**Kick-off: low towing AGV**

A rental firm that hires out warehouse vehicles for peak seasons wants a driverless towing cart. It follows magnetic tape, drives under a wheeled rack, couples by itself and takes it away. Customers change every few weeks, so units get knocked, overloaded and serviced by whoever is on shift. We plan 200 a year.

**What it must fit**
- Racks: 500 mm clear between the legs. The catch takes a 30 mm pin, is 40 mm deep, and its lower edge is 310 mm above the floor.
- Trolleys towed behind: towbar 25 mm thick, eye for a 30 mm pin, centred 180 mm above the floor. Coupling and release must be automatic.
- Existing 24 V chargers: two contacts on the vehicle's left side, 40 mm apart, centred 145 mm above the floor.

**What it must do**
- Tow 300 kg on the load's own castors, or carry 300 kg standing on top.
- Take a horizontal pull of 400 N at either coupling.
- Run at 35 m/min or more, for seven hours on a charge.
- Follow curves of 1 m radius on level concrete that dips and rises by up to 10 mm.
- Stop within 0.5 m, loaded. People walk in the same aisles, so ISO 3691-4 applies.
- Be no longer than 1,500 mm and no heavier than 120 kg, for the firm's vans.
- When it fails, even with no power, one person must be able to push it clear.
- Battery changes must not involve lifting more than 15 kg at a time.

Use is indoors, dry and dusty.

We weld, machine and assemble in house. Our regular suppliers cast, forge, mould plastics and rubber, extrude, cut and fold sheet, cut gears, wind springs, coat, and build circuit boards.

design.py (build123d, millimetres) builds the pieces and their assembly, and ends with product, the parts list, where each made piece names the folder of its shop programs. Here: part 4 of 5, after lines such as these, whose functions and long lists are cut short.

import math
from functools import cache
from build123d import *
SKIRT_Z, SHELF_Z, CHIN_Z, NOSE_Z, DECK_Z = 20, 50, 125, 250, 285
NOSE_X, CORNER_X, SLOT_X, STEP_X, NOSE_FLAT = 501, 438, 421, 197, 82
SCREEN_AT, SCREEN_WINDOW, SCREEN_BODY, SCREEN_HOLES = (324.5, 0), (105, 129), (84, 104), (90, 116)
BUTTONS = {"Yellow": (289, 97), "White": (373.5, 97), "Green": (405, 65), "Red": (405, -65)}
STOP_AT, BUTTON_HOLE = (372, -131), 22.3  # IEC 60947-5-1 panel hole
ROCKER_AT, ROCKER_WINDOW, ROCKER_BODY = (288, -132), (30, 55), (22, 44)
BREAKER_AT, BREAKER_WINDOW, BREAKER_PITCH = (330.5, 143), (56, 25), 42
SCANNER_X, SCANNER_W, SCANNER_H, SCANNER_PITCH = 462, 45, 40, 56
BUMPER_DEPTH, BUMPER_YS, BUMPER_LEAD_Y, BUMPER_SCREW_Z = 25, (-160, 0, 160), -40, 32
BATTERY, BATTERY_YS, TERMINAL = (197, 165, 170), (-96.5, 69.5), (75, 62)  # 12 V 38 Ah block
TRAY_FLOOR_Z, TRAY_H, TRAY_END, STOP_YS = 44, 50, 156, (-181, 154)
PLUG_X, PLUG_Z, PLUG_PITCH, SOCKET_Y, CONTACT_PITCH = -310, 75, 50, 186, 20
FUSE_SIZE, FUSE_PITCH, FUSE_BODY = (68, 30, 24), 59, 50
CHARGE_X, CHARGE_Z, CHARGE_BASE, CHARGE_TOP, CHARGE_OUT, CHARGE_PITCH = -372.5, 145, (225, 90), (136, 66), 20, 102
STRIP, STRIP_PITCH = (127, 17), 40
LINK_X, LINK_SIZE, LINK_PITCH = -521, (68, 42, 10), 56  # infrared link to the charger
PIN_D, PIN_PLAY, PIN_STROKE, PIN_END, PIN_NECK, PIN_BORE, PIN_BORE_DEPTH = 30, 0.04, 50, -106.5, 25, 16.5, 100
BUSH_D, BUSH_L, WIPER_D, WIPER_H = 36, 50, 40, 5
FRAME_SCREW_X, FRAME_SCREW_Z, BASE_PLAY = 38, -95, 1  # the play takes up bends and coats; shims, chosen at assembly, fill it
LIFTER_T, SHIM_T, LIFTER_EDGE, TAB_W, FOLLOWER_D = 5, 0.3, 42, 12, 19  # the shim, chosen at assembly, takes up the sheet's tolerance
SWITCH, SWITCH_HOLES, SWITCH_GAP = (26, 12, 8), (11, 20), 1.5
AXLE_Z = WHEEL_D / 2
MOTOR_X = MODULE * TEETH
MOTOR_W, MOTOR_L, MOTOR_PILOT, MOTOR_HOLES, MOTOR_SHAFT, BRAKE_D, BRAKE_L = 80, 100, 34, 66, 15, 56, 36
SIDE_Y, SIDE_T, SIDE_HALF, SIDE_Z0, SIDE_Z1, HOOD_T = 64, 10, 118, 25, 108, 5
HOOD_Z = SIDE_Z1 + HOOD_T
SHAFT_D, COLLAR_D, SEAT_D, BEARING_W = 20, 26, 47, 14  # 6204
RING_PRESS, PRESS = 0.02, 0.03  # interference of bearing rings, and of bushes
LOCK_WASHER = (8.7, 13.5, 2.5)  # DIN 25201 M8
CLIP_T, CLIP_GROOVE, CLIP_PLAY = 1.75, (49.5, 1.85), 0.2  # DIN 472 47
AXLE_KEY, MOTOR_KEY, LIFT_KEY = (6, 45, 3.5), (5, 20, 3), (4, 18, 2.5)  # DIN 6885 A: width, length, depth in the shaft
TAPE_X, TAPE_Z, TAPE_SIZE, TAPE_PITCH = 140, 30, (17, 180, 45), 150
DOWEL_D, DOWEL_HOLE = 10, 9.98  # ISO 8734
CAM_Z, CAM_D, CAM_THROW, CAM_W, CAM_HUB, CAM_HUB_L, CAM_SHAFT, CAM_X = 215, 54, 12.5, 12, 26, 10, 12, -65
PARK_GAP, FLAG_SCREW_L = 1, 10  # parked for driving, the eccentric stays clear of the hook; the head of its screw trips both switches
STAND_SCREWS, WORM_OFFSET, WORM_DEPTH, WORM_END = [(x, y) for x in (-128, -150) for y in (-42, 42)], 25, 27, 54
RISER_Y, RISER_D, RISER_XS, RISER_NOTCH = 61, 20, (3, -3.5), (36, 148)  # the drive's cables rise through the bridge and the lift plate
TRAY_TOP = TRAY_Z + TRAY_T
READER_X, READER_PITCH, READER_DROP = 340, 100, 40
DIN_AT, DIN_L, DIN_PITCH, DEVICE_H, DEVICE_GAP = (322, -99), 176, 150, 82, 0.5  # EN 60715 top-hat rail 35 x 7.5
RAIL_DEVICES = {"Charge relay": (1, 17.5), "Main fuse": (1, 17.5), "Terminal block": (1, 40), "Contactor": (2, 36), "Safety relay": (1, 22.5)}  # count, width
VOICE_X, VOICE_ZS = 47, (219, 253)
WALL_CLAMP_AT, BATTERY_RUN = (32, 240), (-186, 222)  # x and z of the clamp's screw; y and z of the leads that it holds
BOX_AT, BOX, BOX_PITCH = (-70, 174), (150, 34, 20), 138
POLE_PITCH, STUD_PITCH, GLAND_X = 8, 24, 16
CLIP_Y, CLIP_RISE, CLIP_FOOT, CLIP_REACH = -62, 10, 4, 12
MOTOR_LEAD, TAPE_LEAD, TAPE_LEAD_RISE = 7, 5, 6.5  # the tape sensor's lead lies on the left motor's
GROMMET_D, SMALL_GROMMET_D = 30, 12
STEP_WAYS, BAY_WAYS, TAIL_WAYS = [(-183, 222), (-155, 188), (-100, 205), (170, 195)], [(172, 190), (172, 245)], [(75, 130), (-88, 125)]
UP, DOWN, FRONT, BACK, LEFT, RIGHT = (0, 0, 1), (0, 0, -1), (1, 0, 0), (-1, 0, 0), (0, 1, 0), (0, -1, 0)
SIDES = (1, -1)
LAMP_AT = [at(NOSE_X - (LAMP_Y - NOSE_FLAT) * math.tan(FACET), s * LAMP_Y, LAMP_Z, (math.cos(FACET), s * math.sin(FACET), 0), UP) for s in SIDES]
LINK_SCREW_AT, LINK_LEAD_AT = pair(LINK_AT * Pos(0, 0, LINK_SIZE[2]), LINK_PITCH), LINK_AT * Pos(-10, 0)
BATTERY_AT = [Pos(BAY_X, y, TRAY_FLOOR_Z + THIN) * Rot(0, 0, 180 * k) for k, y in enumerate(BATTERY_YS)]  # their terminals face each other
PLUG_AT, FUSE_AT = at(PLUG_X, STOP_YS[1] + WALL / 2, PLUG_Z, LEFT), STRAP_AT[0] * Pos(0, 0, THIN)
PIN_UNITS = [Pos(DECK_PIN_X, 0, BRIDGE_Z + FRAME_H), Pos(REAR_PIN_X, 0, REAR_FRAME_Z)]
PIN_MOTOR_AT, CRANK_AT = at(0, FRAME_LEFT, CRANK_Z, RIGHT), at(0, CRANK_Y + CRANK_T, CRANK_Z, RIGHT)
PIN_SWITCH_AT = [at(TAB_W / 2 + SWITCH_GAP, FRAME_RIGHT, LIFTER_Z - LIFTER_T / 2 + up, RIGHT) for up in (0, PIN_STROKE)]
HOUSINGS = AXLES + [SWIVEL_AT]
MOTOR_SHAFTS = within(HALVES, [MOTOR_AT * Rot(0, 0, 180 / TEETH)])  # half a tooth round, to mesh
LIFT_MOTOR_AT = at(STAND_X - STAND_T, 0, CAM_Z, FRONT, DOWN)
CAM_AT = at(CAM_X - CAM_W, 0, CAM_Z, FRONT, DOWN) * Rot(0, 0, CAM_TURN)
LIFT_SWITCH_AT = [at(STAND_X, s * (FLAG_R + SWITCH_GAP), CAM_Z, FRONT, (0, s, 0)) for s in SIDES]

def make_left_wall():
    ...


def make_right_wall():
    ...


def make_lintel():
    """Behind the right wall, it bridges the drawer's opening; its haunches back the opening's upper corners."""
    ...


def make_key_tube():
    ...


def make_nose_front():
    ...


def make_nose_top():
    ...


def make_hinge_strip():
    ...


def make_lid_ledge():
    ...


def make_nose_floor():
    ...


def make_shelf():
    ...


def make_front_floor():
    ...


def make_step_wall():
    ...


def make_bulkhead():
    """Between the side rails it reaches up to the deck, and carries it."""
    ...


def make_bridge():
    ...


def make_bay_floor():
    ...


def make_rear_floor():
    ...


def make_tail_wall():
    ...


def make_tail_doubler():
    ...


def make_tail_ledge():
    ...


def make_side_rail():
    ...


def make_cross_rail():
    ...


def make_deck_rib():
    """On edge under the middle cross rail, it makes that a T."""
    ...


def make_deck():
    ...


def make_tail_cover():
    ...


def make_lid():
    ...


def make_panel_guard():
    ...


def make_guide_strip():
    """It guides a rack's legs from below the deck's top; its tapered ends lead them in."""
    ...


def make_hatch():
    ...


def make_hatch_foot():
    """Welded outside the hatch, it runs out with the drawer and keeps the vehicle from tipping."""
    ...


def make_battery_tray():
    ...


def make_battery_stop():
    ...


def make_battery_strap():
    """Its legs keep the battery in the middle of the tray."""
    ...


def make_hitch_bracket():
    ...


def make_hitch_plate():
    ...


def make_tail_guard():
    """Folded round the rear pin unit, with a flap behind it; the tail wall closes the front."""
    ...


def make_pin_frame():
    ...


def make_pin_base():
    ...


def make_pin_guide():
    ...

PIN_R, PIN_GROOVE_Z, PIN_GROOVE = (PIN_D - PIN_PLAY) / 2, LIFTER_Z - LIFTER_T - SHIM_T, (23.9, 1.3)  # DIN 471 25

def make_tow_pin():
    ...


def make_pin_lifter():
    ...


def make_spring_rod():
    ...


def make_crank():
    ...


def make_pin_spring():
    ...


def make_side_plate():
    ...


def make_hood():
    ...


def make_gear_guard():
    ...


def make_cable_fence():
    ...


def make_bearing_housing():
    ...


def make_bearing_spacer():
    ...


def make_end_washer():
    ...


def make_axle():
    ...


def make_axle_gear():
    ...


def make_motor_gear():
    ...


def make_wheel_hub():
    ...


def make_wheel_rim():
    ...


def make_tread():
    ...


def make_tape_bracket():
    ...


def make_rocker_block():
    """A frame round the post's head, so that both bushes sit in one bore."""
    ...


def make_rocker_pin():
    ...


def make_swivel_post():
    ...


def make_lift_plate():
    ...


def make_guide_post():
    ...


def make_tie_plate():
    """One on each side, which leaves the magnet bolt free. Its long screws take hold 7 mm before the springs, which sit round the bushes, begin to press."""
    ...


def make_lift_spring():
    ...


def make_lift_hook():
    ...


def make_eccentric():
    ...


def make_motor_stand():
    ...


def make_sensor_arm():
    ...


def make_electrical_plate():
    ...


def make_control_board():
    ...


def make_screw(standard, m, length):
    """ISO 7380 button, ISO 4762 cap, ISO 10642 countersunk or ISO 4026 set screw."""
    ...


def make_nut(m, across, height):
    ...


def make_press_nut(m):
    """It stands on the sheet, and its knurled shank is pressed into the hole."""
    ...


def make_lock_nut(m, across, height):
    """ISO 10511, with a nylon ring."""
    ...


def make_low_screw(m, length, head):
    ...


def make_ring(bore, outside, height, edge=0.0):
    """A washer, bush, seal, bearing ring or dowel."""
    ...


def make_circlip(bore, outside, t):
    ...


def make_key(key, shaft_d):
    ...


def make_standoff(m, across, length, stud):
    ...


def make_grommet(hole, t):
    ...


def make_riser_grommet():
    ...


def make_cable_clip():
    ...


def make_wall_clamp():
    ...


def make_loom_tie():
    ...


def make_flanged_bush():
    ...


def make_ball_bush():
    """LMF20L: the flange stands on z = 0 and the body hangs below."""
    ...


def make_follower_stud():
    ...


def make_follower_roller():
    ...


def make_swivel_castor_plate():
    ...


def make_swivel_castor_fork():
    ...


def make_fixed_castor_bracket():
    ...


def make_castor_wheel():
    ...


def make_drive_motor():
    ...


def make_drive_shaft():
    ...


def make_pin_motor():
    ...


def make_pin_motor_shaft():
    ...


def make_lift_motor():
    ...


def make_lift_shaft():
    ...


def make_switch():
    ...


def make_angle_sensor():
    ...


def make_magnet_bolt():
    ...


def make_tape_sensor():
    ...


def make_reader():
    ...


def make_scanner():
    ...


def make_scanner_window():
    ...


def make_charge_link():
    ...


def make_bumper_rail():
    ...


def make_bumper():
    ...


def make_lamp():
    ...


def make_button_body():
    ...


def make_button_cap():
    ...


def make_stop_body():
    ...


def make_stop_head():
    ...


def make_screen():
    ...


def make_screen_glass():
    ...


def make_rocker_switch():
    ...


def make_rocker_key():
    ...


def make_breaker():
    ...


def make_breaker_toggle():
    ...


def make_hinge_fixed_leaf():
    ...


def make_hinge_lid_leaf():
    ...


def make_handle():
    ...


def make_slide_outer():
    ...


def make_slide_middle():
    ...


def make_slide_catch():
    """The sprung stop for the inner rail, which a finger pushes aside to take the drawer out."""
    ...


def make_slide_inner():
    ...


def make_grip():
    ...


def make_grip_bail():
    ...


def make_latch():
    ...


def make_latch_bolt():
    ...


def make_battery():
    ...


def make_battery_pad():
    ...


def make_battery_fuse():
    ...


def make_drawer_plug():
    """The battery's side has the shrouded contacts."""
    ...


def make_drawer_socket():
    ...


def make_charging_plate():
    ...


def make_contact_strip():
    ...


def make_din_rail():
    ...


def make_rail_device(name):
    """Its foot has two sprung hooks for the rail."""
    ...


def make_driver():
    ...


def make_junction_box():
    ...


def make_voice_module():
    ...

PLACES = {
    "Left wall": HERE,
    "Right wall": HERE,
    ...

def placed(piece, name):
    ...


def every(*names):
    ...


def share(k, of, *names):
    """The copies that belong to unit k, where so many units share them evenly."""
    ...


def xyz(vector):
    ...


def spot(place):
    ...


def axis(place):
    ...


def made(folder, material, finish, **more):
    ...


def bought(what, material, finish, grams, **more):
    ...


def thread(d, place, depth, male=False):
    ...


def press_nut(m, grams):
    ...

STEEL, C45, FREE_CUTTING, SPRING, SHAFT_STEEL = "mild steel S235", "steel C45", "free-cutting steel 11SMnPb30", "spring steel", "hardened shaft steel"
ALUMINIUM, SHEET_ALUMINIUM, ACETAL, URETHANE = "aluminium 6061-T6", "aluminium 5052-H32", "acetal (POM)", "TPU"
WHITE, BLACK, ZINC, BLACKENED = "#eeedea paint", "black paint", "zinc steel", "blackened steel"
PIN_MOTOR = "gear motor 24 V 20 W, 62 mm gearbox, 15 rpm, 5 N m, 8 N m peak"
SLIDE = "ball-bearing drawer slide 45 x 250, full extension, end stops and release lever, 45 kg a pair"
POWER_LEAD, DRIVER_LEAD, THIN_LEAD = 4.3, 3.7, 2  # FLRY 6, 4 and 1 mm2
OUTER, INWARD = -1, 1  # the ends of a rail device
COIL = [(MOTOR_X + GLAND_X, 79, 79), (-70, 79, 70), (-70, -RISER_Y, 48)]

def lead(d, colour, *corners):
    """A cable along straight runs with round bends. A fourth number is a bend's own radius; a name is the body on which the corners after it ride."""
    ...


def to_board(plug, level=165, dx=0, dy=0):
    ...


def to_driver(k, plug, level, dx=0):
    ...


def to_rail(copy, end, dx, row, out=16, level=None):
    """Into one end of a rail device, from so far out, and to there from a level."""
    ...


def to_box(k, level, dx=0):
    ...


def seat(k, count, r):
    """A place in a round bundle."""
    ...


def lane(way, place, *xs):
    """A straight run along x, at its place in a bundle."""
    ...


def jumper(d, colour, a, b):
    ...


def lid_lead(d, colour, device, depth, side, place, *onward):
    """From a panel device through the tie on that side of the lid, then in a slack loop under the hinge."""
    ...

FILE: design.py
def drawer_leads():
    posts = [[tuple(spot(p * Pos(s * TERMINAL[0], TERMINAL[1], BATTERY[2] + 10))) for s in SIDES] for p in BATTERY_AT]
    level, fuse = posts[0][0][2] + 15, FUSE_AT.position
    over = lambda p: (p[0], p[1], level)
    plug = lambda s: [(PLUG_X + s * CONTACT_PITCH / 2, STOP_YS[1] + 11, z) for z in (level, PLUG_Z + 15)]
    holder = lambda s: [(fuse.X + s * (FUSE_BODY / 2 + out), fuse.Y, level) for out in (0, 24)]
    return [lead(POWER_LEAD, "black", "drawer", posts[0][1], over(posts[0][1]), over(posts[1][0]), posts[1][0]),
            lead(POWER_LEAD, "red", "drawer", posts[0][0], over(posts[0][0]), *holder(1)[::-1]),
            lead(POWER_LEAD, "red", "drawer", *holder(-1), (holder(-1)[1][0], -20, level), *plug(-1)),
            lead(POWER_LEAD, "black", "drawer", posts[1][1], over(posts[1][1]), *plug(1))]

def supply_leads():
    """From the drawer's socket and the charging strips, across the bridge and along the right wall to the nose."""
    socket = lambda s: [(PLUG_X + s * CONTACT_PITCH / 2, SOCKET_Y, z) for z in (PLUG_Z + 15, BAY_WAYS[0][1] - 3 * s)]
    strip = lambda s: [(x, y, CHARGE_Z + s * STRIP_PITCH / 2) for x, y in ((CHARGE_X + 3, 188), (-345, 195), (-288, 195))]
    leads = [("red", socket(-1), 1.5, ("Main fuse-1", OUTER, 0, 0)), ("black", socket(1), 3.5, ("Terminal block-1", OUTER, -15, 0)),
             ("red", strip(1), 0.5, ("Charge relay-1", OUTER, 0, 0)), ("black", strip(-1), 2.5, ("Terminal block-1", OUTER, -8, 0))]
    cables = []
    for colour, start, k, end in leads:
        place = seat(k, 4, 3.2)
        across, run = -198 - place.real, BATTERY_RUN[1] + place.imag
        cables.append(lead(POWER_LEAD, colour, *start, *lane(BAY_WAYS[0], place, -252, across), *lane(BATTERY_RUN, place, across),
                           *to_rail(*end, DIN_AT[1] - DEVICE_H / 2 - BATTERY_RUN[0] - place.real, run)))
    return cables


def driver_leads():
    cables = []
    for k in (0, 1):
        for s, colour, end in ((1, "red", ("Contactor-2", OUTER, -4, k, 26 - 6 * k)), (-1, "black", ("Terminal block-1", OUTER, 6 * k - 1, 0, 20))):
            place = complex(-2.5 * s, 2.5 - 5 * k)
            plug = to_driver(k, "supply", 212 + place.imag, -2.5 * s)
            way = lane(STEP_WAYS[1], place, 165, 225)
            cables.append(lead(DRIVER_LEAD, colour, *plug[::-1], (plug[0][0] + 22, way[0][1], plug[0][2]), (135, way[0][1], plug[0][2]), *way,
                               *to_rail(*end, way[0][2])))
        plug, way = to_driver(k, "stop", 216 - 5 * k), lane(STEP_WAYS[2], seat(k, 3, 5), 160, 214 + 5 * k)
        end = to_rail("Safety relay-1", INWARD, 8 * k, 1, 23 - 5 * k, TRAY_TOP + 2.5)
        cables.append(lead(4, "yellow", *plug[::-1], (plug[0][0] + 22, -116, plug[0][2]), (125, -116, plug[0][2]), *way, (*way[1][:2], end[0][2]),
                           (way[1][0], *end[0][1:]), *end))
    plug, way = to_driver(1, "bus in", 222), lane(STEP_WAYS[2], seat(2, 3, 5), 165, 226)
    return cables + [lead(4, "grey", *plug[::-1], (plug[0][0] + 22, -110, 222), (120, -110, 222), *way, (*way[1][:2], 155), (226, 56, 155),
                          *to_board("drive", 155)),
                     lead(4, "grey", *to_driver(1, "bus out", 226)[::-1], (15, -150, 226), (-38, -150, 226), *to_driver(0, "bus in", 226))]


def swivel_leads():
    gland, clip_z = MOTOR_X + GLAND_X, HOOD_Z + CLIP_RISE
    turned = lambda s, corners: [c if isinstance(c, str) else (s * c[0], s * c[1], *c[2:]) for c in corners]
    coil = lambda z, x, top: [(gland, CLIP_Y + 8, z), "lift", *[(a, b, z, r) for a, b, r in COIL], (x, -RISER_Y, z), (x, -RISER_Y, top), "frame"]
    motor = ["carrier", (gland, SIDE_Y - SIDE_T - MOTOR_L - BRAKE_L, AXLE_Z), (gland, -112, AXLE_Z), (gland, -112, clip_z), *coil(clip_z, RISER_XS[0], 236)]
    x, z = TAPE_X + 8, clip_z + TAPE_LEAD_RISE
    return [lead(MOTOR_LEAD, "black", *motor, *to_driver(0, "motor", 236)),
            lead(MOTOR_LEAD, "black", *turned(-1, motor), (30, 42, 236), (70, 42, 236), (70, -80, 236), *to_driver(1, "motor", 236)),
            lead(TAPE_LEAD, "grey", "carrier", (x, -60, TAPE_Z + TAPE_SIZE[2]), (x, -60, z), (x, -96, z), (gland, -96, z), *coil(z, RISER_XS[1], 246),
                 (-6, -116, 246), *to_driver(0, "bus out", 246))]


def nose_leads():
    lamp = lambda k: [tuple(spot(LAMP_AT[k] * Pos(0, 0, -z))) for z in (22, 42)]
    pole = lambda place, k: (place[0] + k * POLE_PITCH, place[1])
    stud = lambda s: (BREAKER_AT[0] + s * STUD_PITCH / 2, BREAKER_AT[1])
    return [
        # main and traction rails
        jumper(POWER_LEAD, "red", ("Charge relay-1", INWARD, -4, 0), ("Main fuse-1", INWARD, 4, 2)),
        lid_lead(POWER_LEAD, "red", stud(-1), 40, 1, seat(2, 3, 2.7), *to_rail("Main fuse-1", INWARD, -2, 0, 30, 182)),
        lid_lead(POWER_LEAD, "red", stud(1), 40, 1, seat(1, 3, 2.7), *to_rail("Terminal block-1", INWARD, -15, 0, 30, 184)),
        jumper(POWER_LEAD, "red", ("Terminal block-1", OUTER, 13, 0), ("Contactor-1", OUTER, -4, 2)),
        jumper(POWER_LEAD, "red", ("Contactor-1", INWARD, -4, 0), ("Contactor-2", INWARD, -4, 0)),
        jumper(THIN_LEAD, "red", ("Contactor-1", OUTER, 4, 2, 10), ("Contactor-2", OUTER, 4, 2, 10)),
        *[lead(THIN_LEAD, "red", *to_rail(f"Contactor-{k + 1}", INWARD, 4, 2, 40)[::-1], (332 + 4 * k, 15, 163), *to_board("motors", 163, 4 * k - 2))
          for k in (0, 1)],
        # stop circuit
        jumper(4, "blue", ("Safety relay-1", OUTER, -8, 0, 36), ("Contactor-1", OUTER, 13, 0, 36)),
        jumper(4, "blue", ("Safety relay-1", OUTER, 8, 0), ("Contactor-2", OUTER, 13, 2)),
        lid_lead(4, "yellow", STOP_AT, 44, 1, seat(0, 3, 2.7), *to_rail("Safety relay-1", INWARD, -8, 2, 16, 191)),
        lead(4, "yellow", *to_rail("Safety relay-1", INWARD, -8, 0, 30)[::-1], (350, -28, TRAY_TOP + 2.5), (213, -6, TRAY_TOP + 2.5), (213, -6, 70),
             (270, -37, 70), (375, -37, 70), (405, BUMPER_LEAD_Y, BUMPER_SCREW_Z), (NOSE_X, BUMPER_LEAD_Y, BUMPER_SCREW_Z)),
        lead(4, "yellow", (SCANNER_X, -3, CHIN_Z), (SCANNER_X, -3, 163), *to_rail("Safety relay-1", INWARD, 8, 2, 30)),
        lead(4, "grey", *to_rail("Safety relay-1", INWARD, -8, 1, 40)[::-1], (325, -8, 154), (310, 38, 154), *to_board("safety", 154)),
        *[lid_lead(THIN_LEAD, "yellow", pole(BUTTONS["Yellow"], k - 0.5), 38, 1, seat(k, 5, 6.5), *to_rail(*end, 2, 9, 180))
          for k, end in ((1, ("Terminal block-1", INWARD, 16)), (0, ("Safety relay-1", INWARD, 0)))],
        # control rail
        *[lid_lead(THIN_LEAD, colour, pole(ROCKER_AT, k - 1), 30, 1, seat(2 + k, 5, 6.5), *to_rail("Terminal block-1", INWARD, 10 - 5 * k, 2, 9, 180))
          for k, colour in enumerate(("red", "red", "black"))],
        lead(4, "grey", *to_rail("Terminal block-1", INWARD, -7, 1, 40)[::-1], *to_board("supply", 152)),
        lead(3, "blue", *to_rail("Charge relay-1", INWARD, 4, 2, 48)[::-1], *to_board("charge", 163)),
        *[lid_lead(THIN_LEAD, colour, pole(place, s / 2), 38, -1, seat(2 * k + (s > 0), 6, 4.5),
                   *to_board("panel", 174 + 4 * k + s, 2 * (k - 1) * (s > 0), 2.5 * pin - 3.75))
          for k, place in enumerate(list(BUTTONS.values())[1:]) for s, colour, pin in ((1, "red", 0), (-1, "blue", k + 1))],
        lid_lead(4, "grey", SCREEN_AT, 32, -1, 0j, *to_board("screen", 170)),
        lead(4, "black", *lamp(0), *to_board("left lamp", 172)),
        lead(4, "black", *lamp(1), (428, -30, 176), *to_board("right lamp", 172)),
        lead(4, "black", (SCANNER_X, 3, CHIN_Z), (SCANNER_X, 3, 160), *to_board("scanner", 160)),
        lead(4, "black", (READER_X - 60, 0, 48), (221, 4, 48), (221, 4, 170), *to_board("reader", 170)),
    ]


def box_leads():
    along = lambda place, *offsets: [tuple(spot(place * Pos(offset))) for offset in offsets]
    switch = lambda place: along(place, *[(x, 0, SWITCH[2] / 2) for x in (SWITCH[0], SWITCH[0] + 18)])
    motor = lambda k, s: along(PIN_UNITS[k] * PIN_MOTOR_AT, (0, 2 * s, -78), (0, 2 * s, -91))
    bay = lambda k, x: lane(BAY_WAYS[1], seat(k, 5, 5), x, -185)
    deck_switch, rear_switch = ([switch(unit * p) for p in PIN_SWITCH_AT] for unit in PIN_UNITS)
    park, up = (switch(p) for p in LIFT_SWITCH_AT)
    poles = ((1, "red"), (-1, "black"))
    return [
        lead(10, "black", (BOX_AT[0] + BOX[0] / 2 - 12, BOX_AT[1], 177), (90, BOX_AT[1], 177), *lane(STEP_WAYS[3], 0j, 150, 262), *to_board("trunk", 180)),
        lead(4, "black", *along(LIFT_MOTOR_AT, (-WORM_OFFSET, 130, -WORM_DEPTH)), *to_box(1, CAM_Z + WORM_OFFSET)),
        lead(3, "black", *park, *to_box(5, CAM_Z)),
        lead(3, "black", *up, (-172, up[1][1], 200), (-172, 145, 200), *to_box(3, 200)),
        lead(3, "black", "lift", (-15, 0, 246), (-36, 0, 246), (-36, 45, 246), "frame", (-66, 50, 246), *to_box(7, 246)),
        lead(3, "black", (VOICE_X - 32, 189, 236), *to_box(12, 236)),
        *[lead(THIN_LEAD, colour, *motor(0, s), (0, 163, 222 + 2 * s), *to_box(10, 222 + 2 * s, -1.5 * s)) for s, colour in poles],
        *[lead(3, "black", *end, (end[1][0], 153, z), (0, 153, z + 8), *to_box(13 - 4 * k, z + 8)) for k, (end, z) in enumerate(zip(deck_switch, (188, 238)))],
        *[lead(THIN_LEAD, colour, *motor(1, s), (-722, 160, 106 + 2 * s), (-690, 110, 124 + 2 * s), *lane(TAIL_WAYS[0], 2j * s, -662, -600),
               *bay(1 + 2 * (s < 0), -545), *to_box(0, 240 + 2 * s, 1.5 * s)) for s, colour in poles],
        *[lead(3, "black", *end, *lane(TAIL_WAYS[1], seat(k, 2, 2), -672, -600 + 10 * k), *bay(2 + 2 * k, -550 + 10 * k), *to_box(2 + 2 * k, 252 + 4 * k))
          for k, end in enumerate(rear_switch)],
        lead(3, "black", tuple(spot(LINK_LEAD_AT)), (LINK_X - 10, 180, CHARGE_Z), *bay(0, LINK_X - 10), *to_box(6, 260)),
    ]


def wiring():
    return drawer_leads() + supply_leads() + driver_leads() + swivel_leads() + nose_leads() + box_leads()


# Order of assembly
GUIDES, TOW_PINS = every("Pin guide", "Rear pin guide"), every("Tow pin", "Rear tow pin")
NUTS_IN = {"Left wall-1": every("Charger nut", "Link nut"), "Hinge strip-1": every("Hinge nut"), "Bay floor-1": every("Bay nut"), "Lid-1": every("Lid nut"),
           "Hatch-1": every("Grip nut"), "Bulkhead-1": share(0, 4, "Slide nut"), "Bulkhead-2": share(1, 4, "Slide nut"),
           "Front floor-1": share(0, 2, "Castor nut"), "Rear floor-1": share(1, 2, "Castor nut"),
           "Pin frame-1": share(0, 2, "Flange nut"), "Pin frame-2": share(1, 2, "Flange nut") + every("Hanger nut"),
           "Pin base-1": share(0, 2, "Frame nut", "Base nut"), "Pin base-2": share(1, 2, "Frame nut", "Base nut"),
           "Battery tray-1": every("Strap nut") + share(1, 2, "Slide nut"), "Battery strap-1": every("Fuse nut"),
           "Electrical plate-1": every("Board nut", "Rail nut")}


def put(copies, way, travel=60, **more):
    return {"put": copies, "from": list(way), "travel": travel, **more}


def each(copies, way=None, travel=60):
    """One step for each copy; with no way given, it comes down its own axis."""
    place = lambda copy: PLACES[copy.rpartition("-")[0]][int(copy.rpartition("-")[2]) - 1]
    return [put([copy], way or axis(place(copy)), travel) for copy in copies]


def screw(copies, travel=40):
    """One step for all the copies that come down the same axis."""
    steps = {}
    for step in each(copies):
        steps.setdefault(tuple(v + 0.0 for v in step["from"]), []).extend(step["put"])
    return [put(names, way, travel) for way, names in steps.items()]


def group(name, first, *steps):
    return {"group": name, "steps": [{"put": [first]}, *steps]}


def with_nuts(piece):
    """A sheet with its press nuts."""
    return screw(NUTS_IN[piece], 15)


def housing_steps(k):
    way, (inner, outer) = axis(HOUSINGS[k]), (share(k, 3, name) for name in ("Bearing inner", "Bearing outer"))
    return group(f"housing {k + 1}", f"Bearing housing-{k + 1}", put([inner[0], outer[0]], way), put([f"Bearing spacer-{k + 1}"], way),
                 put([inner[1], outer[1]], way), put([f"Housing circlip-{k + 1}"], way))


def half_steps(k):
    out, back, own = (LEFT, RIGHT)[k], (RIGHT, LEFT)[k], lambda *names: share(k, 2, *names)
    key_way = xyz(MOTOR_SHAFTS[k].x_axis.direction)
    return group(
        f"half {k + 1}", f"Side plate-{k + 1}", housing_steps(k), put([f"@housing {k + 1}"], out, 80), *screw(share(k, 3, "Housing screw")),
        put(own("Axle"), out, 90), put([f"End washer-{k + 1}"], back), *screw([f"Lock washer-{2 * k + 1}"]), *screw(own("Axle screw")[:1]),
        put(own("Drive motor", "Drive shaft"), back, 80), *screw(own("Motor screw")), put(own("Motor key"), key_way),
        put(own("Axle key"), (FRONT, BACK)[k], 20),
        put(own("Axle gear"), out, 80), put(own("Motor gear"), out), *screw(own("Gear screw")))


def wheel_steps(k):
    out, own = (LEFT, RIGHT)[k], lambda *names: share(k, 2, *names)
    return [put(own("Gear guard"), out, 80), put(own("Cable fence"), UP), *screw(own("Guard screw")), put(own("Wheel hub"), out),
            put([f"End washer-{k + 4}"], out), *screw([f"Lock washer-{2 * k + 2}"]), *screw(own("Axle screw")[1:]),
            group(f"wheel {k + 1}", f"Wheel rim-{k + 1}", {"put": own("Tread"), "in_place": "poured"}),
            put([f"@wheel {k + 1}"], out), *screw(own("Wheel screw"))]


def pin_steps(k):
    own = lambda *names: share(k, 2, *names)
    return group(
        f"pin unit {k + 1}", f"Pin frame-{k + 1}", *with_nuts(f"Pin frame-{k + 1}"), put(own("Pin motor", "Pin motor shaft"), LEFT),
        *screw(own("Pin motor screw")),
        group(f"crank {k + 1}", f"Crank-{k + 1}", put(own("Follower stud", "Follower roller"), RIGHT), *screw(own("Follower nut"), 20)),
        {"put": [f"@crank {k + 1}"], "path": [[0, -20, 0], [120, 0, 0]]}, *screw(own("Crank screw")),
        group(f"guide {k + 1}", GUIDES[k], put(own("Pin bush"), UP, 70), put(own("Pin wiper"), UP)), put([f"@guide {k + 1}"], UP, 80),
        *screw(own("Flange screw")),
        group(f"pin {k + 1}", TOW_PINS[k], put(own("Pin lifter"), DOWN), put(own("Pin shim"), DOWN), put(own("Pin circlip"), DOWN)),
        put([f"@pin {k + 1}"], DOWN, 140),
        group(f"base {k + 1}", f"Pin base-{k + 1}", *with_nuts(f"Pin base-{k + 1}"), put(own("Spring rod"), UP), *screw(own("Rod screw")),
              put(own("Pin spring"), UP, 120)), put([f"@base {k + 1}"], DOWN, 130), put(own("Frame shim"), DOWN, 30),
        *screw(own("Frame screw")), put(own("Pin switch"), RIGHT), *screw(own("Pin switch screw")))


def order():
    return [
        # weld the shell: its core is tabbed together, then the walls close it
        {"put": ["Bridge-1"]},
        *[group(piece, piece, *with_nuts(piece))
          for piece in every("Bulkhead", "Bay floor", "Front floor", "Rear floor", "Left wall", "Hinge strip")],
        *[put([piece], FRONT) for piece in ("Step wall-1", "@Front floor-1", "Shelf-1")],
        *[put([piece], BACK) for piece in ("@Bulkhead-1", "@Bay floor-1", "@Bulkhead-2", "@Rear floor-1", "Cross rail-1")],
        group("tail", "Tail wall-1", put(["Tail doubler-1"], FRONT)), put(["@tail"], BACK, 80), put(["Side rail-1"], LEFT), put(["Side rail-2"], RIGHT),
        put(["@Left wall-1"], LEFT), group("right wall", "Right wall-1", put(["Lintel-1"], LEFT), put(["Key tube-1"], LEFT)),
        put(["@right wall"], RIGHT, 180),
        put(["Nose floor-1"], UP, 180), put(["Nose front-1"], FRONT, 100), put(["@Hinge strip-1"], UP),
        group("nose top", "Nose top-1", put(["Lid ledge-1"], DOWN)), put(["@nose top"], UP),
        group("deck beam", "Cross rail-2", put(["Deck rib-1"], DOWN)), put(["@deck beam"], UP), put(["Cross rail-3"], UP), put(["Tail ledge-1"], UP),
        *screw(every("Step grommet", "Bay grommet", "Floor grommet", "Tail grommet"), 20),
        # underside
        put(every("Bumper rail", "Bumper"), FRONT), *screw(every("Bumper screw")),
        *[put(share(k, 2, "Castor plate", "Castor fork", "Front wheel"), DOWN, 120) for k in (0, 1)],
        *[put(share(k, 2, "Castor bracket", "Rear wheel"), DOWN, 120) for k in (0, 1)], *screw(every("Castor screw"), 100),
        put(every("Reader standoff"), DOWN, 100), put(["Reader-1"], DOWN), *screw(every("Reader screw")),
        # walls of the middle bay
        {"put": every("Driver"), "path": [[0, 12, 0], [0, 0, 140]]}, *screw(every("Driver screw")),
        {"put": ["Wall clamp-1"], "path": [[0, 30, 0], [0, 0, 100]]}, *screw(every("Clamp screw")),
        {"put": ["Junction box-1"], "path": [[0, -20, 0], [0, 0, 140]]}, *screw(every("Box screw")),
        {"put": ["Voice module-1"], "path": [[0, -40, 0], [0, 0, 100]]}, *screw(every("Voice screw")),
        # lift
        group("lift drive", "Motor stand-1", put(every("Lift motor", "Lift shaft"), BACK, 80), *screw(every("Lift motor screw")),
              put(["Lift key-1"], xyz(CAM_AT.x_axis.direction), 20), put(every("Lift switch"), FRONT), *screw(every("Lift switch screw")),
              put(["Eccentric-1"], FRONT), *screw(every("Eccentric screw"))),
        {"put": ["@lift drive"], "path": [[10, 0, 0], [0, 0, 140]]}, *screw(every("Stand screw")),
        put(every("Guide post"), UP, 140), *screw(every("Foot washer")), *screw(every("Foot screw")),
        group("lift", "Lift plate-1", put(every("Stop dowel"), DOWN), housing_steps(2), put(["@housing 3"], DOWN, 80), *screw(share(2, 3, "Housing screw")),
              put(every("Ball bush"), DOWN, 100), *screw(every("Bush screw")), put(["Lift hook-1"], UP), *screw(every("Hook screw")),
              put(every("Riser grommet"), UP)),
        put(["@lift"], UP, 150), put(every("Lift spring"), UP, 110),  # drawn at their fitted length; the post screws draw them down to it
        put(every("Tie plate"), UP), *screw(every("Post screw")),
        # tow pins
        pin_steps(0), put(["@pin unit 1"], UP, 140), *screw(every("Base screw")),
        put(["Hitch plate-1"], BACK), *screw(every("Hitch washer")[:4]), *screw(every("Hitch screw")[:4]), pin_steps(1), put(["@pin unit 2"], DOWN),
        *screw(every("Hanger screw")),
        put(["Hitch bracket-1"], BACK, 180), *screw(every("Hitch washer")[4:]), *screw(every("Hitch screw")[4:]),
        # drive unit
        group("drive", "Hood-1", half_steps(0), put(["@half 1"], LEFT, 170), half_steps(1), put(["@half 2"], RIGHT, 170), *screw(every("Hood screw")),
              put(every("Cable clip"), UP), *screw(every("Clip screw")), *wheel_steps(0), *wheel_steps(1),
              group("block", "Rocker block-1", put(["Rocker bush-1"], BACK, 19), put(["Rocker bush-2"], FRONT, 19)), put(["@block"], UP),
              *screw(every("Block screw")),
              group("post", "Swivel post-1", put(["Cross dowel-1"], FRONT, 80)), put(["@post"], UP), put(["Rocker pin-1"], FRONT, 180),
              *screw(["Rocker screw-1"], 130),
              group("tape", "Tape bracket-1", put(["Tape sensor-1"], FRONT), *screw(every("Tape screw")), *screw(every("Tape nut"), 20)),
              put(["@tape"], FRONT, 80), *screw(every("Tape bracket screw"))),
        put(["@drive"], DOWN, 240), put(["End washer-3"], UP), put(["Lock washer-5"], UP), *screw(["Magnet bolt-1"]),
        group("angle", "Sensor arm-1", put(["Angle sensor-1"], DOWN), *screw(every("Angle screw"))), put(["@angle"], UP, 110), *screw(every("Arm screw")),
        # nose
        put(every("Scanner", "Scanner window"), FRONT, 80), *screw(every("Scanner screw")), *screw(every("Lamp")),
        *[{"put": [f"Panel nut-{k + 1}"], "path": [xyz(place.z_axis.direction * -25), [-60, 0, 0], [0, 0, 120]]} for k, place in enumerate(LAMP_AT)],
        put(every("Plate standoff"), UP),
        group("electrics", "Electrical plate-1", *with_nuts("Electrical plate-1"), put(every("Board standoff"), UP), put(["Control board-1"], UP),
              *screw(every("Board screw")), put(["DIN rail-1"], UP), *screw(every("Rail screw")), put(every(*RAIL_DEVICES), UP)),
        put(["@electrics"], UP, 180), *screw(every("Plate screw")),
        group("lid", "Lid-1", *with_nuts("Lid-1"), put(every("Loom tie"), DOWN), put(every("Screen", "Screen glass"), UP), *screw(every("Screen screw")),
              put(every("Rocker switch", "Rocker key"), UP), put(every("Breaker", "Breaker toggle"), DOWN), *screw(every("Breaker screw")),
              *[put([f"Button-{k + 1}", f"{colour} cap-1"], UP) for k, colour in enumerate(BUTTONS)], put(every("Stop button", "Stop head"), UP),
              put(every("Panel nut")[2:], DOWN),
              put(["Handle-1"], UP), *screw(every("Handle screw")), put(every("Guard standoff"), UP), put(["Panel guard-1"], UP), *screw(every("Panel screw"))),
        put(["@lid"], UP, 90), *[put(share(k, 2, "Hinge leaf", "Lid leaf"), UP) for k in (0, 1)], *screw(every("Hinge screw", "Lid screw")),
        # battery bay and covers
        put(every("Charging plate", "Contact strip"), LEFT), *screw(every("Charger screw")), put(["Charge link-1"], LEFT), *screw(every("Link screw")),
        *[{"put": share(k, 2, "Slide outer", "Slide middle", "Slide catch"), "path": [[-15 * s, 0, 0], [0, -270, 0]]} for k, s in enumerate(SIDES)],
        *screw(share(0, 2, "Slide screw")),
        {"put": ["Drawer socket-1"], "path": [[0, 0, 20], [0, -40, 0], [0, 0, 250]]}, *screw(every("Socket screw")),
        group("drawer", "Battery tray-1", *with_nuts("Battery tray-1"), put(every("Battery stop"), UP, 120), group("hatch", "Hatch-1", *with_nuts("Hatch-1"), put(every("Hatch foot"), RIGHT)),
              put(["@hatch"], RIGHT), put(every("Grip", "Grip bail"), RIGHT), *screw(every("Grip screw")),
              put(["Drawer plug-1"], LEFT), *screw(every("Plug screw")), *each(every("Battery"), UP, 130),
              group("strap 1", "Battery strap-1", *with_nuts("Battery strap-1"), put(share(0, 2, "Battery pad"), DOWN), put(["Battery fuse-1"], UP),
                    *screw(every("Fuse screw"))), put(["@strap 1"], UP, 190),
              group("strap 2", "Battery strap-2", put(share(1, 2, "Battery pad"), DOWN)), put(["@strap 2"], UP, 190), *screw(every("Strap screw")),
              put(["Slide inner-1"], FRONT), put(["Slide inner-2"], BACK), *screw(share(1, 2, "Slide screw"))),
        put(["@drawer"], RIGHT, 430, aside={copy: [0, 0, -6 * s] for copy, s in zip(every("Slide catch"), SIDES)}),
        {"put": every("Latch", "Latch bolt"), "path": [[0, 0, 17.5], [0, -40, 0]]}, *screw(every("Latch screw")),
        put(["Tail cover-1"], UP), *screw(every("Cover screw")), put(["Deck-1"], UP), *screw(every("Deck screw")),
        *each(every("Guide strip")), *screw(every("Guide strip screw")), put(["Tail guard-1"], BACK, 180), *screw(every("Tail guard screw")),
    ]


def hinge(name, on, moves, place, **more):
    return {"name": name, "type": "hinge", "on": on, "moves": moves, "at": spot(place), "axis": axis(place), **more}


def slide(name, on, moves, place, travel, **more):
    return {**hinge(name, on, moves, place, range=travel, **more), "type": "slide"}


HANDS, PINS, RAILS, PAYLOAD = ("left", "right"), ("deck", "rear"), ("front middle rail", "rear middle rail"), 300
WELDS = [(wall, piece) for wall in every("Left wall", "Right wall")
         for piece in every("Step wall", "Bulkhead", "Bridge", "Bay floor", "Shelf", "Front floor", "Rear floor", "Tail wall", "Nose front", "Nose top",
                            "Hinge strip", "Tail ledge")] + [
    ("Left wall-1", "Side rail-1"), ("Right wall-1", "Side rail-2"), *[(side, cross) for side in every("Side rail") for cross in every("Cross rail")],
    ("Bridge-1", "Step wall-1"), ("Bridge-1", "Bulkhead-1"), ("Bay floor-1", "Bulkhead-1"), ("Bay floor-1", "Bulkhead-2"), ("Front floor-1", "Step wall-1"),
    ("Front floor-1", "Shelf-1"),
    ("Rear floor-1", "Bulkhead-2"), ("Rear floor-1", "Tail wall-1"), ("Tail doubler-1", "Tail wall-1"), ("Nose floor-1", "Shelf-1"),
    ("Nose floor-1", "Nose front-1"),
    ("Nose top-1", "Nose front-1"), ("Hinge strip-1", "Step wall-1"), ("Lid ledge-1", "Nose top-1"), ("Key tube-1", "Right wall-1"),
    *[("Lintel-1", piece) for piece in every("Right wall", "Bulkhead")],
    ("Cross rail-1", "Step wall-1"), ("Cross rail-2", "Deck rib-1"), ("Cross rail-3", "Bulkhead-2"),
    *[(rail, bulkhead) for rail in every("Side rail") for bulkhead in every("Bulkhead")],
    *[("Battery tray-1", piece) for piece in every("Hatch", "Battery stop")], *[("Hatch-1", foot) for foot in every("Hatch foot")]]
PRESSED = [*zip(GUIDES * 2, every("Pin bush", "Pin wiper")),
           *zip(every("Rocker block") * 2, every("Rocker bush")),
           *[(f"Bearing housing-{k // 2 + 1}", copy) for k, copy in enumerate(every("Bearing outer"))], ("Swivel post-1", "Cross dowel-1"),
           *[("Lift plate-1", copy) for copy in every("Stop dowel", "Riser grommet")],
           *[(sheet, nut) for sheet, nuts in NUTS_IN.items() for nut in nuts]]
GLUED = [*[("Lid-1", copy) for copy in every("Loom tie")], *[(f"Battery strap-{k // 2 + 1}", copy) for k, copy in enumerate(every("Battery pad"))]]

if __name__ == "__main__":
    assembly = Compound(children=[
        Location() * make_left_wall(),  # Left wall-1
        Location() * make_right_wall(),  # Right wall-1
        Location() * make_nose_front(),  # Nose front-1
        Location() * make_nose_top(),  # Nose top-1
        Location() * make_hinge_strip(),  # Hinge strip-1
        Location() * make_lid_ledge(),  # Lid ledge-1
        Location() * make_nose_floor(),  # Nose floor-1
        Location() * make_shelf(),  # Shelf-1
        Location() * make_front_floor(),  # Front floor-1
        Location() * make_step_wall(),  # Step wall-1
        Location() * make_bridge(),  # Bridge-1
        Location() * make_bay_floor(),  # Bay floor-1
        Location() * make_rear_floor(),  # Rear floor-1
        Location() * make_tail_wall(),  # Tail wall-1
        Location() * make_tail_doubler(),  # Tail doubler-1
        Location() * make_tail_ledge(),  # Tail ledge-1
        *placed(make_bulkhead(), "Bulkhead"),  # Bulkhead
        *placed(make_side_rail(), "Side rail"),  # Side rail
        *placed(make_cross_rail(), "Cross rail"),  # Cross rail
        *placed(make_deck_rib(), "Deck rib"),  # Deck rib
        Location() * make_lintel(),  # Lintel-1
        *placed(make_key_tube(), "Key tube"),  # Key tube
        Location() * make_deck(),  # Deck-1
        Location() * make_tail_cover(),  # Tail cover-1
        Location() * make_lid(),  # Lid-1
        Location() * make_panel_guard(),  # Panel guard-1
        Location() * make_hatch(),  # Hatch-1
        *placed(make_hatch_foot(), "Hatch foot"),  # Hatch foot
        Location() * make_battery_tray(),  # Battery tray-1
        Location() * make_hitch_bracket(),  # Hitch bracket-1
        Location() * make_hitch_plate(),  # Hitch plate-1
        Location() * make_tail_guard(),  # Tail guard-1
        *placed(make_battery_stop(), "Battery stop"),  # Battery stop
        *placed(make_battery_strap(), "Battery strap"),  # Battery strap
        *placed(make_slide_outer(), "Slide outer"),  # Slide outer
        *placed(make_slide_middle(), "Slide middle"),  # Slide middle
        *placed(make_slide_catch(), "Slide catch"),  # Slide catch
        *placed(make_slide_inner(), "Slide inner"),  # Slide inner
        *placed(make_low_screw(4, 8, 8), "Slide screw"),  # Slide screw
        *placed(make_press_nut(4), "Slide nut"),  # Slide nut
        *placed(make_guide_strip(), "Guide strip"),  # Guide strip
        *placed(make_screw(7380, 3, 8), "Guide strip screw"),  # Guide strip screw
        *placed(make_screw(10642, 4, 10), "Deck screw"),  # Deck screw
        *placed(make_screw(10642, 4, 8), "Cover screw"),  # Cover screw
        *placed(make_screw(7380, 3, 6), "Lid screw"),  # Lid screw
        *placed(make_pin_frame(), "Pin frame"),  # Pin frame
        *placed(make_pin_base(), "Pin base"),  # Pin base
        *placed(make_pin_guide(), "Pin guide"),  # Pin guide
        *placed(make_pin_guide(), "Rear pin guide"),  # Rear pin guide
        *placed(make_tow_pin(), "Tow pin"),  # Tow pin
        *placed(make_tow_pin(), "Rear tow pin"),  # Rear tow pin
        *placed(make_pin_lifter(), "Pin lifter"),  # Pin lifter
        *placed(make_spring_rod(), "Spring rod"),  # Spring rod
        *placed(make_pin_spring(), "Pin spring"),  # Pin spring
        *placed(make_crank(), "Crank"),  # Crank
        *placed(make_ring(PIN_D + 0.03, BUSH_D + PRESS, BUSH_L, 0.5), "Pin bush"),  # Pin bush
        *placed(make_ring(PIN_D - 0.4, WIPER_D + 0.1, WIPER_H - 1), "Pin wiper"),  # Pin wiper
        *placed(make_ring(PIN_NECK + 0.1, 35, SHIM_T), "Pin shim"),  # Pin shim
        *placed(make_circlip(PIN_GROOVE[0], 30, 1.2), "Pin circlip"),  # Pin circlip
        *placed(make_pin_motor(), "Pin motor"),  # Pin motor
        *placed(make_pin_motor_shaft(), "Pin motor shaft"),  # Pin motor shaft
        *placed(make_follower_stud(), "Follower stud"),  # Follower stud
        *placed(make_follower_roller(), "Follower roller"),  # Follower roller
        *placed(make_nut(8, 13, 6.8), "Follower nut"),  # Follower nut
        *placed(make_screw(4026, 5, 6), "Crank screw"),  # Crank screw
        *placed(make_screw(4762, 5, 16), "Flange screw"),  # Flange screw
        *placed(make_press_nut(5), "Flange nut"),  # Flange nut
        *placed(make_screw(4762, 5, 12), "Frame screw"),  # Frame screw
        *placed(make_ring(5.1, 10, BASE_PLAY), "Frame shim"),  # Frame shim
        *placed(make_press_nut(5), "Frame nut"),  # Frame nut
        *placed(make_screw(7380, 4, 8), "Pin motor screw"),  # Pin motor screw
        *placed(make_screw(10642, 4, 12), "Rod screw"),  # Rod screw
        *placed(make_switch(), "Pin switch"),  # Pin switch
        *placed(make_screw(7380, 3, 12), "Pin switch screw"),  # Pin switch screw
        *placed(make_screw(7380, 5, 16), "Base screw"),  # Base screw
        *placed(make_press_nut(5), "Base nut"),  # Base nut
        *placed(make_screw(7380, 5, 12), "Tail guard screw"),  # Tail guard screw
        *placed(make_screw(4762, 6, 16), "Hanger screw"),  # Hanger screw
        *placed(make_press_nut(6), "Hanger nut"),  # Hanger nut
        *placed(make_ring(8.4, 16, 1.6), "Hitch washer"),  # Hitch washer
        *placed(make_screw(7380, 8, 20), "Hitch screw"),  # Hitch screw
        *placed(make_side_plate(), "Side plate"),  # Side plate
        Location() * make_hood(),  # Hood-1
        *placed(make_gear_guard(), "Gear guard"),  # Gear guard
        *placed(make_cable_fence(), "Cable fence"),  # Cable fence
        *placed(make_bearing_housing(), "Bearing housing"),  # Bearing housing
        *placed(make_bearing_spacer(), "Bearing spacer"),  # Bearing spacer
        *placed(make_ring(SHAFT_D, 28.6, BEARING_W), "Bearing inner"),  # Bearing inner
        *placed(make_ring(28.7, SEAT_D, BEARING_W, 0.3), "Bearing outer"),  # Bearing outer
        *placed(make_circlip(41.5, CLIP_GROOVE[0], CLIP_T), "Housing circlip"),  # Housing circlip
        *placed(make_screw(7380, 5, 16), "Housing screw"),  # Housing screw
        *placed(make_end_washer(), "End washer"),  # End washer
        *placed(make_ring(*LOCK_WASHER), "Lock washer"),  # Lock washer
        *placed(make_screw(7380, 8, 20), "Axle screw"),  # Axle screw
        *placed(make_axle(), "Axle"),  # Axle
        *placed(make_axle_gear(), "Axle gear"),  # Axle gear
        *placed(make_motor_gear(), "Motor gear"),  # Motor gear
        *placed(make_wheel_hub(), "Wheel hub"),  # Wheel hub
        *placed(make_wheel_rim(), "Wheel rim"),  # Wheel rim
        *placed(make_tread(), "Tread"),  # Tread
        *placed(make_screw(7380, 6, 16), "Wheel screw"),  # Wheel screw
        *placed(make_key(AXLE_KEY, SHAFT_D), "Axle key"),  # Axle key
        *placed(make_drive_motor(), "Drive motor"),  # Drive motor
        *placed(make_drive_shaft(), "Drive shaft"),  # Drive shaft
        *placed(make_key(MOTOR_KEY, MOTOR_SHAFT), "Motor key"),  # Motor key
        *placed(make_screw(4026, 4, 5), "Gear screw"),  # Gear screw
        *placed(make_screw(7380, 6, 20), "Motor screw"),  # Motor screw
        *placed(make_screw(7380, 5, 16), "Hood screw"),  # Hood screw
        *placed(make_screw(7380, 5, 16), "Guard screw"),  # Guard screw
        *placed(make_cable_clip(), "Cable clip"),  # Cable clip
        *placed(make_screw(7380, 4, 8), "Clip screw"),  # Clip screw
        Location() * make_tape_bracket(),  # Tape bracket-1
        *placed(make_screw(7380, 5, 8), "Tape bracket screw"),  # Tape bracket screw
        Location() * make_tape_sensor(),  # Tape sensor-1
        *placed(make_screw(4762, 4, 25), "Tape screw"),  # Tape screw
        *placed(make_lock_nut(4, 7, 5), "Tape nut"),  # Tape nut
        *placed(make_rocker_block(), "Rocker block"),  # Rocker block
        *placed(make_flanged_bush(), "Rocker bush"),  # Rocker bush
        *placed(make_screw(4762, 5, 35), "Block screw"),  # Block screw
        *placed(make_rocker_pin(), "Rocker pin"),  # Rocker pin
        *placed(make_screw(4026, 6, 6), "Rocker screw"),  # Rocker screw
        Location() * make_swivel_post(),  # Swivel post-1
        *placed(make_ring(0, DOWEL_D, 60, 0.8), "Cross dowel"),  # Cross dowel
        *placed(make_ring(0, DOWEL_D, 30, 0.8), "Stop dowel"),  # Stop dowel
        *placed(make_magnet_bolt(), "Magnet bolt"),  # Magnet bolt
        *placed(make_angle_sensor(), "Angle sensor"),  # Angle sensor
        *placed(make_screw(7380, 3, 8), "Angle screw"),  # Angle screw
        Location() * make_sensor_arm(),  # Sensor arm-1
        *placed(make_screw(7380, 4, 10), "Arm screw"),  # Arm screw
        Location() * make_lift_plate(),  # Lift plate-1
        *placed(make_riser_grommet(), "Riser grommet"),  # Riser grommet
        *placed(make_ball_bush(), "Ball bush"),  # Ball bush
        *placed(make_screw(4762, 5, 12), "Bush screw"),  # Bush screw
        *placed(make_guide_post(), "Guide post"),  # Guide post
        *placed(make_tie_plate(), "Tie plate"),  # Tie plate

        *placed(make_ring(8.4, 16, 1.6), "Foot washer"),  # Foot washer
        *placed(make_screw(7380, 8, 20), "Foot screw"),  # Foot screw
        *placed(make_screw(7380, 8, 35), "Post screw"),  # Post screw
        *placed(make_lift_spring(), "Lift spring"),  # Lift spring
        Location() * make_lift_hook(),  # Lift hook-1
        *placed(make_screw(4762, 6, 16), "Hook screw"),  # Hook screw
        *placed(make_eccentric(), "Eccentric"),  # Eccentric
        Location() * make_motor_stand(),  # Motor stand-1
        *placed(make_screw(7380, 5, 12), "Stand screw"),  # Stand screw
        *placed(make_lift_motor(), "Lift motor"),  # Lift motor
        *placed(make_lift_shaft(), "Lift shaft"),  # Lift shaft
        *placed(make_key(LIFT_KEY, CAM_SHAFT), "Lift key"),  # Lift key
        *placed(make_screw(4762, 4, FLAG_SCREW_L), "Eccentric screw"),  # Eccentric screw
        *placed(make_screw(7380, 5, 12), "Lift motor screw"),  # Lift motor screw
        *placed(make_switch(), "Lift switch"),  # Lift switch
        *placed(make_screw(7380, 3, 12), "Lift switch screw"),  # Lift switch screw
        *placed(make_swivel_castor_plate(), "Castor plate"),  # Castor plate
        *placed(make_swivel_castor_fork(), "Castor fork"),  # Castor fork
        *placed(make_castor_wheel(), "Front wheel"),  # Front wheel
        *placed(make_fixed_castor_bracket(), "Castor bracket"),  # Castor bracket
        *placed(make_castor_wheel(), "Rear wheel"),  # Rear wheel
        *placed(make_screw(7380, 8, 16), "Castor screw"),  # Castor screw
        *placed(make_press_nut(8), "Castor nut"),  # Castor nut
        Location() * make_bumper_rail(),  # Bumper rail-1
        Location() * make_bumper(),  # Bumper-1
        *placed(make_screw(7380, 5, 10), "Bumper screw"),  # Bumper screw
        *placed(make_scanner(), "Scanner"),  # Scanner
        *placed(make_scanner_window(), "Scanner window"),  # Scanner window
        *placed(make_screw(7380, 4, 8), "Scanner screw"),  # Scanner screw
        *placed(make_lamp(), "Lamp"),  # Lamp
        *placed(make_nut(22, 27, 5), "Panel nut"),  # Panel nut
        *placed(make_button_body(), "Button"),  # Button
        *placed(make_button_cap(), "Yellow cap"),  # Yellow cap
        *placed(make_button_cap(), "White cap"),  # White cap
        *placed(make_button_cap(), "Green cap"),  # Green cap
        *placed(make_button_cap(), "Red cap"),  # Red cap
        *placed(make_stop_body(), "Stop button"),  # Stop button
        *placed(make_stop_head(), "Stop head"),  # Stop head
        *placed(make_screen(), "Screen"),  # Screen
        *placed(make_screen_glass(), "Screen glass"),  # Screen glass
        *placed(make_screw(7380, 3, 6), "Screen screw"),  # Screen screw
        *placed(make_rocker_switch(), "Rocker switch"),  # Rocker switch
        *placed(make_rocker_key(), "Rocker key"),  # Rocker key
        *placed(make_breaker(), "Breaker"),  # Breaker
        *placed(make_breaker_toggle(), "Breaker toggle"),  # Breaker toggle
        *placed(make_screw(7380, 3, 8), "Breaker screw"),  # Breaker screw
        *placed(make_hinge_fixed_leaf(), "Hinge leaf"),  # Hinge leaf
        *placed(make_hinge_lid_leaf(), "Lid leaf"),  # Lid leaf
        *placed(make_screw(10642, 4, 8), "Hinge screw"),  # Hinge screw
        *placed(make_press_nut(4), "Hinge nut"),  # Hinge nut
        *placed(make_press_nut(4), "Lid nut"),  # Lid nut
        *placed(make_loom_tie(), "Loom tie"),  # Loom tie
        *placed(make_handle(), "Handle"),  # Handle
        *placed(make_screw(7380, 4, 8), "Handle screw"),  # Handle screw
        *placed(make_standoff(4, 7, 8, 6), "Guard standoff"),  # Guard standoff
        *placed(make_screw(7380, 4, 6), "Panel screw"),  # Panel screw
        Location() * make_electrical_plate(),  # Electrical plate-1
        *placed(make_standoff(4, 7, 12, 6), "Plate standoff"),  # Plate standoff
        *placed(make_screw(7380, 4, 8), "Plate screw"),  # Plate screw
        *placed(make_standoff(3, 5.5, 10, 6), "Board standoff"),  # Board standoff
        *placed(make_press_nut(3), "Board nut"),  # Board nut
        *placed(make_control_board(), "Control board"),  # Control board
        *placed(make_screw(7380, 3, 6), "Board screw"),  # Board screw
        *placed(make_driver(), "Driver"),  # Driver
        *placed(make_screw(7380, 4, 8), "Driver screw"),  # Driver screw
        *placed(make_standoff(4, 7, 40, 6), "Reader standoff"),  # Reader standoff
        *placed(make_reader(), "Reader"),  # Reader
        *placed(make_screw(7380, 4, 30), "Reader screw"),  # Reader screw
        *placed(make_din_rail(), "DIN rail"),  # DIN rail
        *placed(make_screw(7380, 4, 8), "Rail screw"),  # Rail screw
        *placed(make_press_nut(4), "Rail nut"),  # Rail nut
        *placed(make_rail_device("Main fuse"), "Main fuse"),  # Main fuse
        *placed(make_rail_device("Terminal block"), "Terminal block"),  # Terminal block
        *placed(make_rail_device("Contactor"), "Contactor"),  # Contactor
        *placed(make_rail_device("Safety relay"), "Safety relay"),  # Safety relay
        *placed(make_rail_device("Charge relay"), "Charge relay"),  # Charge relay
        *placed(make_wall_clamp(), "Wall clamp"),  # Wall clamp
        *placed(make_screw(10642, 3, 8), "Clamp screw"),  # Clamp screw
        *placed(make_junction_box(), "Junction box"),  # Junction box
        *placed(make_screw(7380, 4, 8), "Box screw"),  # Box screw
        *placed(make_voice_module(), "Voice module"),  # Voice module
        *placed(make_screw(10642, 3, 8), "Voice screw"),  # Voice screw
        *placed(make_charging_plate(), "Charging plate"),  # Charging plate
        *placed(make_contact_strip(), "Contact strip"),  # Contact strip
        *placed(make_screw(4762, 5, 20), "Charger screw"),  # Charger screw
        *placed(make_press_nut(5), "Charger nut"),  # Charger nut
        *placed(make_charge_link(), "Charge link"),  # Charge link
        *placed(make_screw(7380, 4, 16), "Link screw"),  # Link screw
        *placed(make_press_nut(4), "Link nut"),  # Link nut
        *placed(make_battery(), "Battery"),  # Battery
        *placed(make_battery_pad(), "Battery pad"),  # Battery pad
        *placed(make_screw(7380, 4, 8), "Strap screw"),  # Strap screw
        *placed(make_press_nut(4), "Strap nut"),  # Strap nut
        *placed(make_press_nut(4), "Bay nut"),  # Bay nut
        *placed(make_battery_fuse(), "Battery fuse"),  # Battery fuse
        *placed(make_screw(7380, 3, 8), "Fuse screw"),  # Fuse screw
        *placed(make_press_nut(3), "Fuse nut"),  # Fuse nut
        *placed(make_drawer_plug(), "Drawer plug"),  # Drawer plug
        *placed(make_screw(7380, 3, 6), "Plug screw"),  # Plug screw
        *placed(make_drawer_socket(), "Drawer socket"),  # Drawer socket
        *placed(make_screw(7380, 4, 12), "Socket screw"),  # Socket screw
        *placed(make_grip(), "Grip"),  # Grip
        *placed(make_grip_bail(), "Grip bail"),  # Grip bail
        *placed(make_screw(10642, 4, 10), "Grip screw"),  # Grip screw
        *placed(make_press_nut(4), "Grip nut"),  # Grip nut
        *placed(make_latch(), "Latch"),  # Latch
        *placed(make_latch_bolt(), "Latch bolt"),  # Latch bolt
        *placed(make_screw(10642, 3, 6), "Latch screw"),  # Latch screw
        *placed(make_grommet(GROMMET_D, 3), "Step grommet"),  # Step grommet
        *placed(make_grommet(GROMMET_D, 2), "Bay grommet"),  # Bay grommet
        *placed(make_grommet(GROMMET_D, 4), "Floor grommet"),  # Floor grommet
        *placed(make_grommet(SMALL_GROMMET_D, 3), "Tail grommet"),  # Tail grommet
    ])

    product = {
        "name": "Tunnel tugger AGV, 300 kg",
        "yearly": 200,
        "pieces": {
            "Left wall": made("left_wall", STEEL, WHITE),
            "Right wall": made("right_wall", STEEL, WHITE),
            "Nose front": made("nose_front", STEEL, WHITE),
            "Nose top": made("nose_top", STEEL, WHITE),
            "Hinge strip": made("hinge_strip", STEEL, WHITE),
            "Lid ledge": made("lid_ledge", STEEL, WHITE),
            "Nose floor": made("nose_floor", STEEL, WHITE),
            "Shelf": made("shelf", STEEL, WHITE),
            "Front floor": made("front_floor", STEEL, WHITE),
            "Step wall": made("step_wall", STEEL, WHITE),
            "Bridge": made("bridge", STEEL, WHITE),
            "Bay floor": made("bay_floor", STEEL, WHITE),
            "Rear floor": made("rear_floor", STEEL, WHITE),
            "Tail wall": made("tail_wall", STEEL, WHITE),
            "Tail doubler": made("tail_doubler", STEEL, WHITE),
            "Tail ledge": made("tail_ledge", STEEL, WHITE),
            "Bulkhead": made("bulkhead", STEEL, WHITE),
            "Side rail": made("side_rail", STEEL, WHITE),
            "Cross rail": made("cross_rail", STEEL, WHITE),
            "Deck rib": made("deck_rib", STEEL, WHITE),
            "Lintel": made("lintel", STEEL, WHITE),
            "Key tube": made("key_tube", STEEL, WHITE),
            "Deck": made("deck", STEEL, WHITE),
            "Tail cover": made("tail_cover", SHEET_ALUMINIUM, WHITE),
            "Lid": made("lid", SHEET_ALUMINIUM, WHITE),
            "Panel guard": made("panel_guard", SHEET_ALUMINIUM, WHITE),
            "Hatch": made("hatch", STEEL, WHITE),
            "Hatch foot": made("hatch_foot", STEEL, WHITE),
            "Battery tray": made("battery_tray", STEEL, WHITE),
            "Hitch bracket": made("hitch_bracket", STEEL, WHITE),
            "Hitch plate": made("hitch_plate", STEEL, WHITE),
            "Tail guard": made("tail_guard", SHEET_ALUMINIUM, BLACK),
            "Battery stop": made("battery_stop", STEEL, WHITE),
            "Battery strap": made("battery_strap", STEEL, ZINC),
            "Slide outer": bought(SLIDE, "zinc steel", ZINC, 134),
            "Slide middle": bought(SLIDE, "zinc steel", ZINC, 127),
            "Slide catch": bought(SLIDE, "pa6", "black plastic", 1),
            "Slide inner": bought(SLIDE, "zinc steel", ZINC, 102),
            "Slide screw": bought("ultra-low-head socket screw M4 x 8", "steel", ZINC, 1.2, threads=[thread(4, Location(), 8, True)]),
            "Slide nut": press_nut(4, 0.9),
            "Guide strip": made("guide_strip", ACETAL, "#f3f0e4 plastic"),
            "Guide strip screw": {"bought": "ISO7380 M3x8"},
            "Deck screw": {"bought": "ISO10642 M4x10"},
            "Cover screw": {"bought": "ISO10642 M4x8"},
            "Lid screw": {"bought": "ISO7380 M3x6"},
            "Pin frame": made("pin_frame", STEEL, BLACK),
            "Pin base": made("pin_base", STEEL, BLACK),
            "Pin guide": made("pin_guide", C45, ZINC),
            "Rear pin guide": made("rear_pin_guide", C45, BLACKENED),
            "Tow pin": made("tow_pin", C45, "chrome"),
            "Rear tow pin": made("rear_tow_pin", C45, BLACKENED),
            "Pin lifter": made("pin_lifter", STEEL, BLACKENED),
            "Spring rod": made("spring_rod", FREE_CUTTING, ZINC),
            "Pin spring": made("pin_spring", SPRING, "steel"),
            "Crank": made("crank", C45, BLACKENED),
            "Pin bush": bought("sintered bronze bush 30 x 36 x 50", "bronze", "bronze", 110),
            "Pin wiper": bought("rod wiper 30 x 40 x 5 NBR", "rubber", "black rubber", 3),
            "Pin shim": bought("shim ring DIN 988, 25 x 35, 0.3 thick as drawn", "steel", "steel", 1),
            "Pin circlip": bought("shaft circlip DIN 471 25 x 1.2", "spring steel", BLACKENED, 2, flexible=True),
            "Pin motor": bought(PIN_MOTOR, "steel", "#b9babd paint", 560),
            "Pin motor shaft": bought(PIN_MOTOR, "steel", "steel", 27),
